**Compact double-acting pneumatic short-stroke cylinder, 25 mm bore, 10 mm stroke**

**Who needs it**
Builders of fixtures and small machines clamp, eject, stop and lift parts where a normal cylinder is too long. We make pneumatic components on our own machining, press and moulding lines. This size is planned at 10,000 a year, so tooling of its own is open to discussion.

**What it must do**
- Move 15 kg along the rod at 6 bar, and pull with at least 200 N at 6 bar.
- Run on filtered, unoiled air from 1 to 10 bar, and move unloaded at 1 bar.
- Reach 500 mm/s with 1 kg of tooling, and at least 120 mm/s with the full 15 kg.
- Stop at both ends without a metal-to-metal knock.
- Side loads are taken by the customer's own guide.

**Size and mass**
- At most 45 x 50 mm across and 55 mm long with the rod retracted, without fittings.
- Under 200 g.

**What it must fit**
- Mounting: the rear face sits on a plate, held by two M5 screws (ISO 4762) 26 mm apart. They go in from the rod end, and their heads must not stand proud.
- Tool: held by an M5 screw into the rod end. The user must be able to hold the rod while tightening it.
- Air: M5 fittings (ISO 16030) with a 4 mm stud and a 10 mm hexagon.
- Sensing: round 4 mm magnetic cylinder switches, adjustable along the stroke, one for each end.
- Units may stand side by side in a row, so hoses and switches must be reached from one long side.

**Surroundings**
- Workshop air with dust and fine chips, -10 to 60 °C.
- Type and pressure limit marked on the unit.

**Design reasoning**

**Forces first, then 55 mm of length**

A 25 mm bore has 491 mm², so it pushes with 491 x 0.6 = 295 N at 6 bar and 491 N at 10 bar. Lifting 15 kg takes about 150 N, half the push at 6 bar. The rod takes area from the other side. A 16 mm rod would leave 290 mm² and 174 N, below the 200 N asked. A 10 mm rod leaves 412 mm² and 247 N, and still has room for an M5 thread in its end.

Length is the tight dimension. Every cylinder needs a closed rear, a piston, the stroke, and a front that guides and seals the rod. I can run the bore right through and close both ends with covers, or leave a floor in the body. A rear cover built like the front one takes 12 mm with its retaining ring. The floor takes 5 mm. The first gives 54 mm overall, almost the whole 55 mm, and adds another seal. I take the blind bore and accept that it is harder to hone. The piston's sealing edge stops 2.2 mm short of the floor, so the last stretch need not seal.

The budget from the rear face is then: floor 5 mm, piston 15, stroke 10, cover 8.7, retaining ring and the lip in front of it 3.3. That makes a 42 mm body. The rod stands out another 5 mm when retracted.

**One side for air and switches**

Ports and switches must share one long side. Two undercut slots for 4 mm switches run the full length, so a switch can be set anywhere along the stroke. Milling them would mean 20,000 undercut slots a year. An extruded profile in 6063-T6 brings them along with the outside, and 10,000 bodies a year carry the die. The section is 38 x 42 mm, with a crowned top and a flat land 12 mm wide between the slots. Each slot is 4.3 mm round with a 3.1 mm mouth, so a switch cannot drop out sideways. From bore to slot 4.2 mm of metal remains, and 3.7 mm from the wider seat of the front cover; at 10 bar that is 1 x 13 / 3.7 = 3.5 MPa.

The M5 ports sit on the land. A 4 mm stud gets 4.5 mm of full thread, and tap lead and run-out bring the drilling to 7.3 mm, with a flat end. With the bore axis 21 mm below the land, 0.7 mm is left between the front port and the cover's seat. An axis 1 mm higher would break through. The rear port is 6.5 mm from the mounting face, so a 10 mm hexagon, 5.8 mm to its corners, turns clear.

A 1.5 mm drilling leads from each port to its chamber, set 1.3 mm off the port's axis, away from the piston. On the axis, the rear one would reach from 5.75 to 7.25 mm, where the piston's lip ends its travel. Offset, it ends at 5.95 mm and the lip's edge rests at 7.2 mm. At 500 mm/s the air in the drilling moves at 491 x 0.5 / 1.77 = 139 m/s, well under the speed of sound.

**A piston that seals, guides and cushions**

A turned piston would need two lip seals, a guide ring and two buffers, and would have to be split for the magnet. Instead I make two identical halves. Each is a 1.5 mm stainless disc, pressed to a shallow hat, with polyurethane moulded over it. That one moulding gives the lip, the guide face and the buffer. Back to back, the halves enclose a bought ring magnet, 24 x 19 x 2.5 mm. At 20,000 halves a year, a press tool and a mould are justified. The discs are 304, which hardly draws the field away from the switches. I estimate 6 mT in the slots with bonded neodymium, about twice what a switch needs.

The lips are 25.6 mm free in the 25 mm bore and open toward their own chambers. Six notches let air across a buffer that rests on its stop. I expect the buffer to absorb 0.15 J in about 1 mm of squeeze. One kilogram of tooling plus the piston at 500 mm/s brings 0.13 J, and 15 kg at 120 mm/s brings 0.11 J. The air pushes on meanwhile and adds up to 491 N x 1 mm = 0.5 J at 10 bar. The squeeze must be worked out with both before release, since the spigot's end touches the floor recess at 1.5 mm.

The halves sit on an M6 spigot, against the rod's shoulder, under a conical washer and a nut with thread locker. At 5 N m the clamp is about 5 / (0.2 x 0.006) = 4,200 N. The washer keeps over 2,800 N of it after settling. The static pull through the nut is 412 N, and a knock at the stop brings 740 N. An O-ring in the vee between the discs closes the leak path along the spigot. A recess in the floor, 14 mm wide and 2.5 mm deep, clears the nut.

**Closing the front without cutting a seal**

Cover screws would compete with the slots and mounting holes for the corners, so a DIN 472 ring holds the cover. At 491 N the groove's shoulder sees about 9 MPa. The groove has sharp edges, and the seals must pass it. The bore therefore widens through 30° cones to a 26 mm seat and a 27 mm mouth. The cover's O-ring, 26.6 mm free, passes the groove without touching, and the piston's lips pass the front air drilling the same way.

The cover is turned from 6061-T6. It holds a bought sintered bronze bush, 10 x 16 x 6 mm, and a polyurethane rod seal with a wiper against chips. The seal goes in from the inner side, and the bush shuts it in. The rod is stainless 303, ground to 9.965 mm. Its end is 9.2 mm with two flats 8 mm apart, so the flats never touch the seal's 9.5 mm free bore.

**Putting it together**

The front half goes onto the spigot, then magnet, O-ring, rear half, washer and nut. Bore, lips and rod are greased for life, and the piston goes in from the front. The cover follows with its seal, bush and O-ring already fitted, then the retaining ring. After a leak test the label goes on. For service the ring comes out with pliers, and rod and piston come out together.

**Where it stands against the brief**

- Payload: met; 295 N of push against 150 N. Pull at 6 bar: met at 247 N, before friction.
- Moving at 1 bar: to be tested. The pull is 41 N, and I estimate 9 N of lip friction.
- 500 mm/s with 1 kg, 120 mm/s with 15 kg, and soft stops: to be tested, since all rest on the buffer's 0.15 J. By that figure the full payload must be throttled to 140 mm/s.
- Size: met at 38.1 x 42 x 47 mm, label included, against 45 x 50 x 55 mm.
- Mass: estimated at 180 g, to be weighed.
- Mounting, tool thread, fittings and access from one side: met. The counterbores are 5.5 mm deep for 5 mm heads. Under a tool wider than the rod, the spanner can be no thicker than the flats are long, 3.5 mm.
- Switching at both ends: slots met, field to be tested.
- Unoiled air, dust, and -10 to 60 °C: to be tested.
- Marking: open, as the model has neither the lasering nor the label's print yet. A neighbour in a row hides the label on the side, and ports and slots fill most of the top. Type and "max. 10 bar" are therefore to be lasered into the anodised skin of the land between the fittings, where 23.5 - 2 x 5.8 = 11.9 mm stays free. They take two lines across the 12 mm land; in letters 1.5 mm high the pressure limit is about 11 mm long. That costs one more step per body. The label is to repeat both in larger print.
- Tooling: die, press tool and mould are still to be priced and agreed with you.
- Lifting: missed so far, since the load drops when both chambers are vented.

I accept some weak spots. Both screws sit near one edge, on a line 15 mm below the bore axis. A 412 N pull at 10 bar tips the body about that edge and loads each screw with 412 x 21 / 6 / 2 = 720 N. The 740 N knock makes that 1,300 N, against a proof load of 8,200 N for a class 8.8 M5; the tightening torque to prescribe must clamp with more than 1,300 N. Only 1.15 mm separates the screw counterbores from the ring groove, though no air reaches there. The cover has 0.25 mm of end play, which air takes up outward. The bush is short, so side loads do need the outside guide. The rod can spin, and with both chambers vented only seal friction holds it. That I can't accept where the unit lifts, since 15 kg would drop: before release, a pilot-operated check valve for the port that holds the load up must be chosen, tested for speed and prescribed for such use. Before the retaining ring is removed, the load must be propped and only then the trapped air let out, since that air is what carries it. The model doesn't have the check valve.

design.py (build123d, millimetres) builds the pieces and their assembly, and ends with product, the parts list, where each made piece names the folder of its shop programs. Its other words: bodies: what moves as one, the first standing still; joins: how the copies of a body hold; joints: a tree, each at 0 in the pose drawn; flexible: thin and springy; stops: copies that meet at the end of a range; order: each copy with the way it comes from, and how far; show: about six seconds of the product at work; in_place: wound, tied or threaded where it sits; yearly: how many are made in a year; spec: the ratings, loads, sizes and flows of such a product; drives: what moves each axis; tools: tool points with their payload; tolerances: datums, sizes and fits that matter, by piece.

FILE: design.py
"""Double-acting pneumatic short-stroke cylinder: 25 bore, 10 stroke, female rod thread, elastic buffers, magnetic piston."""

from math import pi, radians, tan

from build123d import *


# Each piece but the label is built with the cylinder's axis as its z, which points from the rear face to the rod end.
BORE = 25
STROKE = 10
WORKING_BAR = 6
MAX_BAR = 10
M5 = 5
M5_PITCH = 0.8
M5_CORE = M5 - M5_PITCH
M6 = 6  # the rod's spigot
M6_PITCH = 1
LEAD_ANGLE = 30  # lead-ins for the seals in body and cover
LEAD_SLOPE = tan(radians(LEAD_ANGLE))

# Body: an extruded profile; x is across its width, y points to the crowned top.
WIDTH = 38
HEIGHT = 42
LENGTH = 42
SIDE_HEIGHT = 39
CROWN_R = 55
LAND_WIDTH = 12
EDGE_R = 0.5
AXIS_HEIGHT = 21  # bore axis above the bottom; leaves the wall that the ports need
BOTTOM_Y = -AXIS_HEIGHT
TOP_Y = HEIGHT - AXIS_HEIGHT
SLOT_D = 4.3  # C-slot for 4 mm round cylinder switches; 4.1 at the least, as extruded and anodised
SLOT_MOUTH = 3.1
SLOT_PITCH = 17.8
SLOT_HEIGHT = 37.6
SLOT_LEAN = 10
SLOT_EDGE_R = 0.4
MOUNT_D = 5.5  # ISO 273 clearance hole for M5
MOUNT_PITCH = 26
MOUNT_HEIGHT = 6
MOUNT_CHAMFER = 0.5
COUNTERBORE_D = 9  # takes an ISO 4762 M5 head
COUNTERBORE_DEPTH = 5.5
MOUNT_PLACES = [(side * MOUNT_PITCH / 2, BOTTOM_Y + MOUNT_HEIGHT) for side in (-1, 1)]
BORE_RA = 0.4  # microns, honed
FLOOR = 5
RECESS_D = 14  # clears the nut and the spigot when the buffer is squeezed
RECESS_DEPTH = 2.5
# The bore widens twice: the piston's lips pass the front airway free, and the cover's O-ring passes the ring groove free
SEAT_D = 26  # H8 seat of the cover
SEAT_Z = 30.3  # where the cone from the bore reaches the seat
BORE_END_Z = SEAT_Z - (SEAT_D - BORE) / 2 / LEAD_SLOPE
MOUTH_D = 27
MOUTH_Z = 37.4  # where the cone from the seat reaches the mouth
SEAT_END_Z = MOUTH_Z - (MOUTH_D - SEAT_D) / 2 / LEAD_SLOPE
MOUTH_CHAMFER = 0.3
RING_GROOVE_D = 28.4  # DIN 472 groove for a 27 bore
RING_GROOVE_WIDTH = 1.3
RING_GROOVE_LIP = 2.1
RING_GROOVE_Z = LENGTH - RING_GROOVE_LIP - RING_GROOVE_WIDTH
PORT_PLACES = (6.5, LENGTH - 12)  # ISO 16030 M5 ports, rear and front; a 10 mm hexagon turns clear of the mounting face
PORT_THREAD = 4.5  # full thread, for a stud of 4
PORT_TAP_DEPTH = PORT_THREAD + 2 * M5_PITCH  # with the lead of a form E tap
PORT_DEPTH = PORT_TAP_DEPTH + 1.5 * M5_PITCH
PORT_CHAMFER = 0.2
AIRWAY_D = 1.5
AIRWAY_OFFSET = 1.3  # from the port's axis, away from the piston: the rear one opens at the floor, the front one in the seat
AIRWAY_PLACES = (PORT_PLACES[0] - AIRWAY_OFFSET, PORT_PLACES[1] + AIRWAY_OFFSET)
AIRWAY_DEPTH = 10

# Label: clear film on the side.
LABEL_HEIGHT = 16
LABEL_LENGTH = 20
LABEL_THICKNESS = 0.1
LABEL_CORNER_R = 0.8
LABEL_FROM_BOTTOM = 20.4
LABEL_FROM_REAR = 2

# Carrier disc: a shallow hat; z = 0 is the piston's middle, where the two discs meet.
DISC_D = 23
DISC_THICKNESS = 1.5  # bears a 0.15 J knock on the buffer at 10 bar
DISC_HOLE = 6.2
DISC_SINK_D = 8  # the two countersinks make a vee that presses the spigot's O-ring on rod and discs
DISC_HUB_R = 5
DISC_STEP = 2
DISC_SLOPE = 40
DISC_BEND_R = 3

# Ring magnet: about 6 mT in the slots, twice what a switch needs.
MAGNET_OD = 24
MAGNET_ID = 19
MAGNET_THICKNESS = 2.5
MAGNET_PLAY = 0.2  # on the piston's hubs

# Piston seal, 92 Shore A, in its free shape: guide face, lip and buffer in one moulding, bonded round the disc.
PISTON_HALF = 7.5  # middle of the piston to the top of a buffer
SKIN = 0.65  # cover on both faces of the disc's flange
DRAFT = 2
GUIDE_D = 24.8
LIP_D = 25.6  # free size of the sealing edge
LIP_ROOT_Z = 3.7
LIP_EDGE_Z = 5.3  # stays off the rear airway when the buffer is squeezed
LIP_TIP_Z = 5.6
LIP_BEVEL = 0.1  # leads the lip in, and keeps the mould's flash off its edge
LIP_THICKNESS = 0.6  # presses on the bore with about 20 N
BUFFER_ID = 16
BUFFER_OD = 20.6
BUFFER_EDGE_R = 0.4
NOTCHES = 6  # let the air across a buffer that rests on its stop
NOTCH_WIDTH = 2
NOTCH_DEPTH = 2.5
APRON_ID = 12.6  # the moulding's inner edge on the disc, clear of the nut and its socket
APRON_Z = 2.6
HUB_ID = 14.6  # the hub centres the magnet
HUB_GAP = 0.1  # to the piston's middle, so that the nut clamps metal only
HUB_OD = MAGNET_ID - MAGNET_PLAY
KNOBS = 6  # hold the magnet without play
KNOB_D = 1.6
KNOB_SQUEEZE = 0.2
KNOB_TAPER = 30

# Piston rod: z = 0 is its shoulder.
ROD_D = 10
ROD_PLAY = 0.035  # in the bush
ROD_PROJECTION = 5  # retracted
ROD_END_D = 9.2  # under the rod seal's free bore, so that its lips never touch the flats' edges
ROD_END_LENGTH = 3.7
ROD_END_CHAMFER = 0.3
ROD_LEAD_ANGLE = 20  # the cone behind the flats opens the lips; it stays outside the wiper when the rear buffer is squeezed
SHOULDER_CHAMFER = 0.3
ROD_THREAD = 12  # female M5
ROD_HOLE_DEPTH = 14.5
ROD_HOLE_CHAMFER = 0.3
DRILL_POINT = 140
DRILL_TIP = M5_CORE / 2 / tan(radians(DRILL_POINT / 2))
FLATS_ACROSS = 8  # for an 8 mm spanner
FLATS_LENGTH = 3.5
SPIGOT_LENGTH = 10  # M6
SPIGOT_PLAIN = 2.5  # centres both discs and carries the O-ring
SPIGOT_CHAMFER = 0.7
SPIGOT_ROOT_R = 0.2
SPIGOT_RING_CORD = 1  # O-ring 6 x 1, squeezed by a sixth
WASHER_ID = 6.4  # conical spring washer, 1.3 high when free and pressed nearly flat by the nut
WASHER_OD = 10
WASHER_THICKNESS = 1
NUT_ACROSS = 10  # ISO 4032 M6
NUT_HEIGHT = 5.2
NUT_CHAMFER = 0.6
PISTON_Z = FLOOR + PISTON_HALF
SHOULDER_Z = PISTON_Z + DISC_THICKNESS
ROD_LENGTH = LENGTH + ROD_PROJECTION - SHOULDER_Z

# Retaining ring DIN 472 27 x 1.2, as it sits in its groove.
RING_THICKNESS = 1.2
RING_BACK = 2.9
RING_TIP = 1.6
RING_LUG = 3.8
RING_EYE = 2
RING_GAP_ANGLE = 50  # between the two eyes
RING_Z = RING_GROOVE_Z + RING_GROOVE_WIDTH - RING_THICKNESS

# Front cover: z = 0 is the face that stops the piston.
COVER_Z = PISTON_Z + PISTON_HALF + STROKE
COVER_PLAY = 0.06  # in the seat
FLANGE_PLAY = 0.2  # in the mouth
COVER_END_PLAY = 0.25  # lets the retaining ring in; the air holds the cover out against it
NOSE_D = 22.5  # leaves a ring gap for the front port's air
NOSE_LENGTH = 2.4
COVER_RIM = RING_Z - COVER_Z
COVER_LENGTH = 10.5
BOSS_D = 17
COVER_CHAMFER = 0.3
ORING_ID = 23
ORING_CORD = 1.5
ORING_GROOVE_D = 23.6
ORING_GROOVE_WIDTH = 2
ORING_Z = 4.8
BUSH_OD = 16  # sintered bush in an H7 seat; its end closes the rod seal's seat
BUSH_LENGTH = 6
BUSH_PRESS = 0.04
BUSH_CLOSURE = 0.02  # the bore is F7 as bought, and closes to H7 as the bush is pressed in
BUSH_CHAMFER = 0.3
SEAL_SEAT_D = 14  # open to the inner side: the seal is pushed straight in, heel first
SEAL_SEAT_LENGTH = 3.5
SEAL_SEAT_END = BUSH_LENGTH + SEAL_SEAT_LENGTH
SEAL_LEAD_LENGTH = 0.3
WIPER_BORE = 12.4

# Rod seal with wiper, in its free shape: z = 0 is the tips of its pressure lips.
ROD_SEAL_HEIGHT = 3.2
ROD_SEAL_LIP = 0.7
ROD_SEAL_LIP_LENGTH = 1.7
ROD_SEAL_SQUEEZE = 0.25
ROD_SEAL_RELIEF = 0.15
WIPER_HEIGHT = 1.4
WIPER_TIP = 0.4

ON_BASE = (Align.CENTER, Align.CENTER, Align.MIN)


def body_profile():
    """The extruded section: flat bottom and sides, a crowned top with a land for the ports, and two switch slots."""
    side_y = BOTTOM_Y + SIDE_HEIGHT
    slot_y = BOTTOM_Y + SLOT_HEIGHT
    with BuildSketch() as profile:
        with BuildLine():
            Polyline((0, BOTTOM_Y), (WIDTH / 2, BOTTOM_Y), (WIDTH / 2, side_y))
            RadiusArc((WIDTH / 2, side_y), (LAND_WIDTH / 2, TOP_Y), -CROWN_R)
            Polyline((LAND_WIDTH / 2, TOP_Y), (0, TOP_Y), (0, BOTTOM_Y))
        make_face()
        fillet(profile.vertices().group_by(Axis.X)[-1], EDGE_R)
        with Locations(Location((SLOT_PITCH / 2, slot_y), -SLOT_LEAN)):
            Circle(SLOT_D / 2, mode=Mode.SUBTRACT)
            Rectangle(SLOT_MOUTH, 2 * SLOT_D, align=(Align.CENTER, Align.MIN), mode=Mode.SUBTRACT)
        fillet([v for v in profile.vertices() if v.Y > slot_y and LAND_WIDTH / 2 + EDGE_R < v.X < SLOT_PITCH / 2 + SLOT_D], SLOT_EDGE_R)
        mirror(about=Plane.YZ)
    return profile.sketch


def make_body():
    with BuildPart() as body:
        extrude(body_profile(), amount=LENGTH)
        # Blind bore with its floor recess, the cover's seat and the mouth, each behind a lead-in cone
        with BuildSketch(Plane.XZ):
            Polygon((0, FLOOR - RECESS_DEPTH), (RECESS_D / 2, FLOOR - RECESS_DEPTH), (RECESS_D / 2, FLOOR), (BORE / 2, FLOOR),
                    (BORE / 2, BORE_END_Z), (SEAT_D / 2, SEAT_Z), (SEAT_D / 2, SEAT_END_Z), (MOUTH_D / 2, MOUTH_Z),
                    (MOUTH_D / 2, LENGTH - MOUTH_CHAMFER / LEAD_SLOPE), (MOUTH_D / 2 + MOUTH_CHAMFER, LENGTH), (0, LENGTH), align=None)
        revolve(axis=Axis.Z, mode=Mode.SUBTRACT)
        with Locations((0, 0, RING_GROOVE_Z)):
            Cylinder(RING_GROOVE_D / 2, RING_GROOVE_WIDTH, align=ON_BASE, mode=Mode.SUBTRACT)
        # Mounting holes: counterbored at the front, chamfered at the rear
        with Locations(Plane.XY.offset(LENGTH)), Locations(*MOUNT_PLACES):
            CounterBoreHole(MOUNT_D / 2, COUNTERBORE_D / 2, COUNTERBORE_DEPTH)
        rear_face = body.faces().sort_by(Axis.Z)[0]
        chamfer([edge for wire in rear_face.inner_wires() for edge in wire.edges()], MOUNT_CHAMFER)
        # Ports, each with a narrow airway into its chamber
        with Locations(*[Plane((0, TOP_Y, z), z_dir=(0, 1, 0)) for z in PORT_PLACES]):
            CounterSinkHole(M5 / 2, M5 / 2 + PORT_CHAMFER, PORT_TAP_DEPTH, 90)
            Hole(M5_CORE / 2, PORT_DEPTH)
        with Locations(*[Plane((0, TOP_Y, z), z_dir=(0, 1, 0)) for z in AIRWAY_PLACES]):
            Hole(AIRWAY_D / 2, AIRWAY_DEPTH)
    return body.part


def make_label():
    with BuildPart() as label:
        with BuildSketch():
            RectangleRounded(LABEL_HEIGHT, LABEL_LENGTH, LABEL_CORNER_R)
        extrude(amount=LABEL_THICKNESS)
    return label.part


def disc_section(inner_r, outer_r):
    """Half section of the hat between two radii: hub, slope and flange, all of one thickness."""
    middle_r = DISC_BEND_R + DISC_THICKNESS / 2
    foot = DISC_HUB_R + middle_r * tan(radians(DISC_SLOPE / 2))
    brow = foot + DISC_STEP / tan(radians(DISC_SLOPE))
    shift = DISC_THICKNESS / 2 * tan(radians(DISC_SLOPE / 2))
    lower = [(inner_r, 0), (foot + shift, 0), (brow + shift, DISC_STEP), (outer_r, DISC_STEP)]
    upper = [(outer_r, DISC_STEP + DISC_THICKNESS), (brow - shift, DISC_STEP + DISC_THICKNESS), (foot - shift, DISC_THICKNESS), (inner_r, DISC_THICKNESS)]
    with BuildSketch(Plane.XZ) as section:
        Polygon(*lower, *upper, align=None)
        fillet([section.vertices().sort_by_distance(corner)[0] for corner in (lower[2], upper[2])], DISC_BEND_R)
        fillet([section.vertices().sort_by_distance(corner)[0] for corner in (lower[1], upper[1])], DISC_BEND_R + DISC_THICKNESS)
    return section.sketch


def make_carrier_disc():
    with BuildPart() as disc:
        revolve(disc_section(0, DISC_D / 2), axis=Axis.Z)
        with Locations(Plane.YX):
            CounterSinkHole(DISC_HOLE / 2, DISC_SINK_D / 2, counter_sink_angle=90)
    return disc.part


def make_piston_seal():
    under = DISC_STEP - SKIN
    over = DISC_STEP + DISC_THICKNESS + SKIN
    lean = tan(radians(DRAFT))
    buffer_lean = 2 * lean * (PISTON_HALF - over)
    with BuildPart() as seal:
        with BuildSketch(Plane.XZ) as section:
            Polygon(
                # Hub
                (HUB_ID / 2, DISC_THICKNESS), (HUB_ID / 2 + lean * DISC_THICKNESS, HUB_GAP), (HUB_OD / 2 - lean * under, HUB_GAP), (HUB_OD / 2, under),
                # Guide face and lip
                (GUIDE_D / 2 - lean * (LIP_ROOT_Z - under), under), (GUIDE_D / 2, LIP_ROOT_Z), (LIP_D / 2, LIP_EDGE_Z),
                (LIP_D / 2 - LIP_BEVEL, LIP_TIP_Z), (LIP_D / 2 - LIP_THICKNESS, LIP_TIP_Z), (GUIDE_D / 2 - LIP_THICKNESS, over),
                # Buffer
                (BUFFER_OD / 2 + buffer_lean, over), (BUFFER_OD / 2, PISTON_HALF), (BUFFER_ID / 2, PISTON_HALF), (BUFFER_ID / 2 - buffer_lean, over),
                # Apron on the disc's slope
                (APRON_ID / 2 + lean * (APRON_Z - DISC_THICKNESS), APRON_Z), (APRON_ID / 2, DISC_THICKNESS), align=None)
            fillet(section.vertices().group_by(Axis.Y)[-1], BUFFER_EDGE_R)
        revolve(axis=Axis.Z)
        revolve(disc_section(DISC_HOLE / 2, DISC_D / 2), axis=Axis.Z, mode=Mode.SUBTRACT)
        # Air notches across the buffer
        with BuildSketch(Plane.XY.offset(PISTON_HALF)):
            with PolarLocations((BUFFER_ID + BUFFER_OD) / 4, NOTCHES):
                Rectangle((BUFFER_OD - BUFFER_ID) / 2 + NOTCH_WIDTH / 2, NOTCH_WIDTH)
        extrude(amount=-NOTCH_DEPTH, taper=DRAFT, mode=Mode.SUBTRACT)
        # Knobs that press on the magnet
        with BuildSketch(Plane.XY.offset(under)):
            with PolarLocations((MAGNET_ID + MAGNET_OD) / 4, KNOBS):
                Circle(KNOB_D / 2)
        extrude(amount=MAGNET_THICKNESS / 2 - KNOB_SQUEEZE - under, taper=KNOB_TAPER)
    return seal.part


def make_ring_magnet():
    with BuildPart() as magnet:
        Cylinder(MAGNET_OD / 2, MAGNET_THICKNESS)
        Hole(MAGNET_ID / 2)
    return magnet.part


def make_piston_rod():
    r, end_r = (ROD_D - ROD_PLAY) / 2, ROD_END_D / 2
    cone_top = ROD_LENGTH - ROD_END_LENGTH
    cone_foot = cone_top - (r - end_r) / tan(radians(ROD_LEAD_ANGLE))
    with BuildPart() as rod:
        with BuildSketch(Plane.XZ) as section:
            Polygon((0, -SPIGOT_LENGTH), (M6 / 2 - SPIGOT_CHAMFER, -SPIGOT_LENGTH), (M6 / 2, SPIGOT_CHAMFER - SPIGOT_LENGTH), (M6 / 2, 0),
                    (r - SHOULDER_CHAMFER, 0), (r, SHOULDER_CHAMFER), (r, cone_foot), (end_r, cone_top),
                    (end_r, ROD_LENGTH - ROD_END_CHAMFER), (end_r - ROD_END_CHAMFER, ROD_LENGTH), (0, ROD_LENGTH), align=None)
            fillet(section.vertices().sort_by_distance((M6 / 2, 0))[0], SPIGOT_ROOT_R)
        revolve(axis=Axis.Z)
        # Female thread for the tool, and the drill's point under it
        with Locations((0, 0, ROD_LENGTH)):
            CounterSinkHole(M5 / 2, M5 / 2 + ROD_HOLE_CHAMFER, ROD_THREAD, 90)
            Hole(M5_CORE / 2, ROD_HOLE_DEPTH)
        with Locations((0, 0, ROD_LENGTH - ROD_HOLE_DEPTH - DRILL_TIP)):
            Cone(0, M5_CORE / 2, DRILL_TIP, align=ON_BASE, mode=Mode.SUBTRACT)
        # Spanner flats, which stay outside the wiper
        with BuildSketch(Plane.XY.offset(ROD_LENGTH)):
            with GridLocations(0, FLATS_ACROSS + ROD_D, 1, 2):
                Rectangle(ROD_D, ROD_D)
        extrude(amount=-FLATS_LENGTH, mode=Mode.SUBTRACT)
    return rod.part


def make_spigot_o_ring():
    with BuildPart() as ring:
        Torus((M6 + SPIGOT_RING_CORD) / 2, SPIGOT_RING_CORD / 2)
    return ring.part


def make_spring_washer():
    with BuildPart() as washer:
        Cylinder(WASHER_OD / 2, WASHER_THICKNESS, align=ON_BASE)
        Hole(WASHER_ID / 2)
    return washer.part


def make_piston_nut():
    with BuildPart() as nut:
        with BuildSketch():
            RegularPolygon(NUT_ACROSS / 2, 6, major_radius=False)
            Circle(M6 / 2, mode=Mode.SUBTRACT)
        extrude(amount=NUT_HEIGHT)
        with BuildSketch(Plane.XZ):
            Polygon((0, 0), (NUT_ACROSS / 2, 0), (NUT_ACROSS / 2 + 2 * NUT_CHAMFER, 2 * NUT_CHAMFER), (NUT_ACROSS / 2 + 2 * NUT_CHAMFER, NUT_HEIGHT - 2 * NUT_CHAMFER),
                    (NUT_ACROSS / 2, NUT_HEIGHT), (0, NUT_HEIGHT), align=None)
        revolve(axis=Axis.Z, mode=Mode.INTERSECT)
    return nut.part


def cover_outline():
    """Radius and height of the cover's outside: from the stop face over nose, seat and cone, and on from the flange to the end of the boss."""
    seat_r, flange_r, c = (SEAT_D - COVER_PLAY) / 2, (MOUTH_D - FLANGE_PLAY) / 2, COVER_CHAMFER
    cone_foot = SEAT_END_Z + COVER_END_PLAY - COVER_Z - COVER_PLAY / 2 / LEAD_SLOPE
    cone_top = cone_foot + (flange_r - seat_r) / LEAD_SLOPE
    inner = [(NOSE_D / 2 - c, 0), (NOSE_D / 2, c), (NOSE_D / 2, NOSE_LENGTH), (seat_r - c, NOSE_LENGTH), (seat_r, NOSE_LENGTH + c),
             (seat_r, cone_foot), (flange_r, cone_top)]
    outer = [(flange_r, COVER_RIM - c), (flange_r - c, COVER_RIM), (BOSS_D / 2, COVER_RIM), (BOSS_D / 2, COVER_LENGTH - c), (BOSS_D / 2 - c, COVER_LENGTH)]
    return inner, outer


def cover_bore():
    """Radius and height of the cover's inside, from the stop face: the bush's seat, the rod seal's seat and the wiper's mouth."""
    bush_r, seal_r, wiper_r, c = BUSH_OD / 2, SEAL_SEAT_D / 2, WIPER_BORE / 2, COVER_CHAMFER
    return [(bush_r + c, 0), (bush_r, c), (bush_r, BUSH_LENGTH), (seal_r + SEAL_LEAD_LENGTH * LEAD_SLOPE, BUSH_LENGTH),
            (seal_r, BUSH_LENGTH + SEAL_LEAD_LENGTH), (seal_r, SEAL_SEAT_END), (wiper_r, SEAL_SEAT_END), (wiper_r, COVER_LENGTH - c), (wiper_r + c, COVER_LENGTH)]


def make_front_cover():
    inner, outer = cover_outline()
    with BuildPart() as cover:
        with BuildSketch(Plane.XZ):
            Polygon(*inner, *outer, *reversed(cover_bore()), align=None)
            with Locations((ORING_GROOVE_D / 2, ORING_Z)):
                Rectangle(ORING_CORD, ORING_GROOVE_WIDTH, align=(Align.MIN, Align.CENTER), mode=Mode.SUBTRACT)
        revolve(axis=Axis.Z)
    return cover.part


def make_guide_bush():
    with BuildPart() as bush:
        Cylinder((BUSH_OD + BUSH_PRESS) / 2, BUSH_LENGTH, align=ON_BASE)
        chamfer(bush.edges().filter_by(GeomType.CIRCLE), BUSH_CHAMFER)
        Hole((ROD_D + BUSH_CLOSURE) / 2)
    return bush.part


def make_rod_seal():
    inner, outer = ROD_D / 2 - ROD_SEAL_SQUEEZE, SEAL_SEAT_D / 2 + ROD_SEAL_SQUEEZE
    waist, heel = ROD_D / 2 + ROD_SEAL_RELIEF, SEAL_SEAT_D / 2
    middle = (waist + heel) / 2
    top = ROD_SEAL_HEIGHT + WIPER_HEIGHT
    with BuildPart() as seal:
        with BuildSketch(Plane.XZ):
            Polygon((inner, 0), (inner + ROD_SEAL_LIP, 0), (middle, ROD_SEAL_LIP_LENGTH), (outer - ROD_SEAL_LIP, 0), (outer, 0),
                    (heel, ROD_SEAL_LIP_LENGTH), (heel, ROD_SEAL_HEIGHT), (middle, ROD_SEAL_HEIGHT),
                    (inner + WIPER_TIP, top), (inner, top), (waist, ROD_SEAL_HEIGHT), (waist, ROD_SEAL_LIP_LENGTH), align=None)
        revolve(axis=Axis.Z)
    return seal.part


def make_cover_o_ring():
    with BuildPart() as ring:
        Torus((ORING_ID + ORING_CORD) / 2, ORING_CORD / 2)
    return ring.part


def make_retaining_ring():
    outer = RING_GROOVE_D / 2
    eye_r = outer - RING_LUG / 2 - (RING_GROOVE_D - MOUTH_D) / 4
    eyes = dict(radius=eye_r, count=2, start_angle=90 - RING_GAP_ANGLE / 2, angular_range=RING_GAP_ANGLE, endpoint=True)
    with BuildPart() as ring:
        with BuildSketch():
            Circle(outer)
            with Locations((0, (RING_BACK - RING_TIP) / 2)):
                Circle(outer - (RING_BACK + RING_TIP) / 2, mode=Mode.SUBTRACT)
            gap = MOUTH_D * tan(radians(RING_GAP_ANGLE / 2))
            Polygon((0, 0), (gap, MOUTH_D), (-gap, MOUTH_D), align=None, mode=Mode.SUBTRACT)
            with PolarLocations(**eyes):
                Circle(RING_LUG / 2)
                Circle(RING_EYE / 2, mode=Mode.SUBTRACT)
        extrude(amount=RING_THICKNESS)
    return ring.part


LYING = Plane(origin=(0, 0, WIDTH / 2), x_dir=(0, 0, 1), z_dir=(0, 1, 0)).location
REARWARD = Rot(180, 0, 0)
OUT, IN, UP = [0, 1, 0], [0, -1, 0], [0, 0, 1]


def on_axis(z):
    return LYING * Pos(0, 0, z)


def point(z, y=0):
    """The product's coordinates of a point z from the rear face and y from the axis toward the top."""
    return [y, z, WIDTH / 2]


if __name__ == "__main__":
    carrier_disc, piston_seal = make_carrier_disc(), make_piston_seal()
    label_place = Location((BOTTOM_Y + LABEL_FROM_BOTTOM + LABEL_HEIGHT / 2, LABEL_FROM_REAR + LABEL_LENGTH / 2, WIDTH))
    assembly = Compound(children=[
        on_axis(0) * make_body(),  # Body-1
        label_place * make_label(),  # Label-1
        on_axis(SHOULDER_Z) * make_piston_rod(),  # Piston rod-1
        on_axis(PISTON_Z) * carrier_disc,  # Carrier disc-1
        on_axis(PISTON_Z) * piston_seal,  # Piston seal-1
        on_axis(PISTON_Z) * make_ring_magnet(),  # Ring magnet-1
        on_axis(PISTON_Z) * make_spigot_o_ring(),  # Spigot O-ring-1
        on_axis(PISTON_Z) * REARWARD * carrier_disc,  # Carrier disc-2
        on_axis(PISTON_Z) * REARWARD * piston_seal,  # Piston seal-2
        on_axis(PISTON_Z - DISC_THICKNESS) * REARWARD * make_spring_washer(),  # Spring washer-1
        on_axis(PISTON_Z - DISC_THICKNESS - WASHER_THICKNESS) * REARWARD * make_piston_nut(),  # Piston nut-1
        on_axis(COVER_Z) * make_front_cover(),  # Front cover-1
        on_axis(COVER_Z) * make_guide_bush(),  # Guide bush-1
        on_axis(COVER_Z + SEAL_SEAT_END - ROD_SEAL_HEIGHT) * make_rod_seal(),  # Rod seal-1
        on_axis(COVER_Z + ORING_Z) * make_cover_o_ring(),  # Cover O-ring-1
        on_axis(RING_Z) * make_retaining_ring(),  # Retaining ring-1
    ])

PISTON_AREA = pi * BORE**2 / 4
PUSH = round(PISTON_AREA * WORKING_BAR / 10)
PEAK_PUSH = round(PISTON_AREA * MAX_BAR / 10)
PAYLOAD_KG = 15  # along the rod: half the push at 6 bar
ROD_END = point(LENGTH + ROD_PROJECTION)

product = {
    "name": "Pneumatic short-stroke cylinder, 25 bore x 10 stroke",
    "yearly": 10000,
    "pieces": {
        "Body": {"folder": "body", "material": "aluminium 6063-T6", "finish": "anodised aluminium"},
        "Label": {"folder": "label", "material": "PET", "finish": "clear"},
        "Piston rod": {"folder": "piston_rod", "material": "stainless steel 303", "finish": "stainless steel"},
        "Carrier disc": {"folder": "carrier_disc", "material": "stainless steel 304", "finish": "stainless steel"},
        "Piston seal": {"folder": "piston_seal", "material": "TPU", "finish": "#2f7fb5 plastic"},
        "Front cover": {"folder": "front_cover", "material": "aluminium 6061-T6", "finish": "anodised aluminium"},
        "Ring magnet": {"bought": "ring magnet 24 x 19 x 2.5, plastic-bonded NdFeB, 0.5 T, axially magnetised", "material": "bonded neodymium", "finish": "dark grey plastic", "grams": 2.2},
        "Spigot O-ring": {"bought": "ORING 6x1", "material": "rubber NBR"},
        "Spring washer": {"bought": "conical spring washer M6, heavy safety type, 6.4 x 10 x 1", "material": "spring steel", "finish": "blackened steel", "grams": 0.4},
        "Piston nut": {"bought": "ISO4032 M6"},
        "Guide bush": {"bought": "plain bush 10 x 16 x 6, sintered bronze, oil-filled, bore F7, outside s7", "material": "sintered bronze", "finish": "bronze", "grams": 5},
        "Rod seal": {"bought": "pneumatic rod lip seal with wiper 10 x 14 x 3.2, polyurethane", "material": "TPU", "finish": "#2f7fb5 plastic", "grams": 0.3},
        "Cover O-ring": {"bought": "ORING 23x1.5", "material": "rubber NBR"},
        "Retaining ring": {"bought": "internal retaining ring (circlip) DIN 472 27 x 1.2", "material": "spring steel", "finish": "blackened steel", "grams": 1.7, "flexible": True},
    },
    "bodies": {
        "barrel": ["Body-1", "Label-1", "Front cover-1", "Guide bush-1", "Rod seal-1", "Cover O-ring-1", "Retaining ring-1"],
        "piston": ["Piston rod-1", "Carrier disc-1", "Piston seal-1", "Ring magnet-1", "Spigot O-ring-1", "Carrier disc-2", "Piston seal-2",
                   "Spring washer-1", "Piston nut-1"],
    },
    "joins": [
        ["Piston seal-1", "Carrier disc-1", "overmould"],
        ["Piston seal-2", "Carrier disc-2", "overmould"],
        # Anaerobic thread locker with activator. 5 N m clamps with 4200 N; the washer keeps over 2800 N after settling, against a knock of 740 N.
        ["Piston nut-1", "Piston rod-1", "glue"],
        ["Guide bush-1", "Front cover-1", "press"],
        ["Retaining ring-1", "Body-1", "snap"],
        ["Label-1", "Body-1", "glue"],  # self-adhesive
    ],
    "joints": [{"name": "stroke", "type": "turn-slide", "on": "barrel", "moves": "piston", "at": point(COVER_Z), "axis": OUT, "range": [0, STROKE]}],
    "stops": [
        {"joint": "stroke.slide", "at": 0, "between": ["Piston seal-2", "Body-1"]},
        {"joint": "stroke.slide", "at": STROKE, "between": ["Piston seal-1", "Front cover-1"]},
    ],
    # Supply: air at 1 to 10 bar from the host's 5/2 valve. The rear port pushes, the front port pulls.
    # It is greased for life, and needs no oil mist: the three lips drag about 9 N, against a pull of 41 N at 1 bar.
    # There is no electric part: the switches that the magnet trips are bought apart, and the slots are empty.
    # The buffers take 0.15 J: 500 mm/s holds to 1.2 kg of moving mass, and the full payload is throttled to 140 mm/s.
    # Rated and peak are the push at 6 and 10 bar before friction; the pull is less, 247 and 412 N
    "drives": [{"joint": "stroke.slide", "by": ["Body-1", "Piston rod-1"], "rated": PUSH, "peak": PEAK_PUSH, "speed": 500, "brake": False}],
    "tools": [{"on": "Piston rod-1", "at": ROD_END, "payload_kg": PAYLOAD_KG}],
    "order": [
        {"put": ["Body-1"]},
        {"group": "front half", "steps": [{"put": ["Carrier disc-1"]}, {"put": ["Piston seal-1"], "in_place": "poured"}]},
        {"group": "rear half", "steps": [{"put": ["Carrier disc-2"]}, {"put": ["Piston seal-2"], "in_place": "poured"}]},
        {"group": "piston", "steps": [
            {"put": ["Piston rod-1"]},
            {"put": ["@front half"], "from": IN, "travel": 20},
            {"put": ["Ring magnet-1"], "from": IN, "travel": 15},
            {"put": ["Spigot O-ring-1"], "from": IN, "travel": 15},  # greased
            {"put": ["@rear half"], "from": IN, "travel": 15},
            {"put": ["Spring washer-1"], "from": IN, "travel": 12},  # its rim toward the disc
            {"put": ["Piston nut-1"], "from": IN, "travel": 12},
        ]},
        # Grease, 0.4 g of NLGI 2 PAO grease for pneumatic seals: a film on the bore and the lips, and a store round the magnet
        {"put": ["@piston"], "from": OUT, "travel": 45},
        {"group": "cover", "steps": [
            {"put": ["Front cover-1"]},
            {"put": ["Rod seal-1"], "from": IN, "travel": 15},
            {"put": ["Guide bush-1"], "from": IN, "travel": 12},  # pressed on a 10 m6 mandrel as long as the bush, which sizes its bore last, to H7
            {"put": ["Cover O-ring-1"], "from": IN, "travel": 12},
        ]},
        # The same grease goes on the rod and the O-ring, and fills the hollow between the rod seal's lip and its wiper
        {"put": ["@cover"], "from": OUT, "travel": 25},
        {"put": ["Retaining ring-1"], "from": OUT, "travel": 15},
        {"put": ["Label-1"], "from": UP, "travel": 10},
    ],
    "tolerances": {"Front cover": {"features": [{"at": [BUSH_OD / 2, 0, BUSH_LENGTH / 2], "size": "H7"}]}},  # the bush's seat
    "show": [{"move": {"stroke.slide": end}, "seconds": 1} for end in (STROKE, 0) * 3],
    "spec": {
        "size": [HEIGHT, LENGTH + ROD_PROJECTION, WIDTH],
        "grams": 180,
        "mates": [["Body-1", "M5"], ["Body-1", f"holes {MOUNT_PITCH}"], ["Piston rod-1", "M5"]],
        "work": [{"drive": "stroke.slide", "by": "fluid", "out": "stroke.slide", "travel": STROKE, "newtons": 10 * PAYLOAD_KG, "rated": PUSH}],
        "loads": [{"in": "Body-1", "bar": MAX_BAR}, {"on": "Piston rod-1", "newtons": PEAK_PUSH, "way": IN, "at": ROD_END}],
        "flows": [
            {"of": "air", "bar": MAX_BAR, "in": point(PORT_PLACES[0], TOP_Y - 1), "out": point(FLOOR - RECESS_DEPTH / 2), "bore": AIRWAY_D},
            {"of": "air", "bar": MAX_BAR, "in": point(PORT_PLACES[1], TOP_Y - 1), "out": point(COVER_Z - STROKE / 2, -BUFFER_ID / 2), "bore": AIRWAY_D},
        ],
    },
}
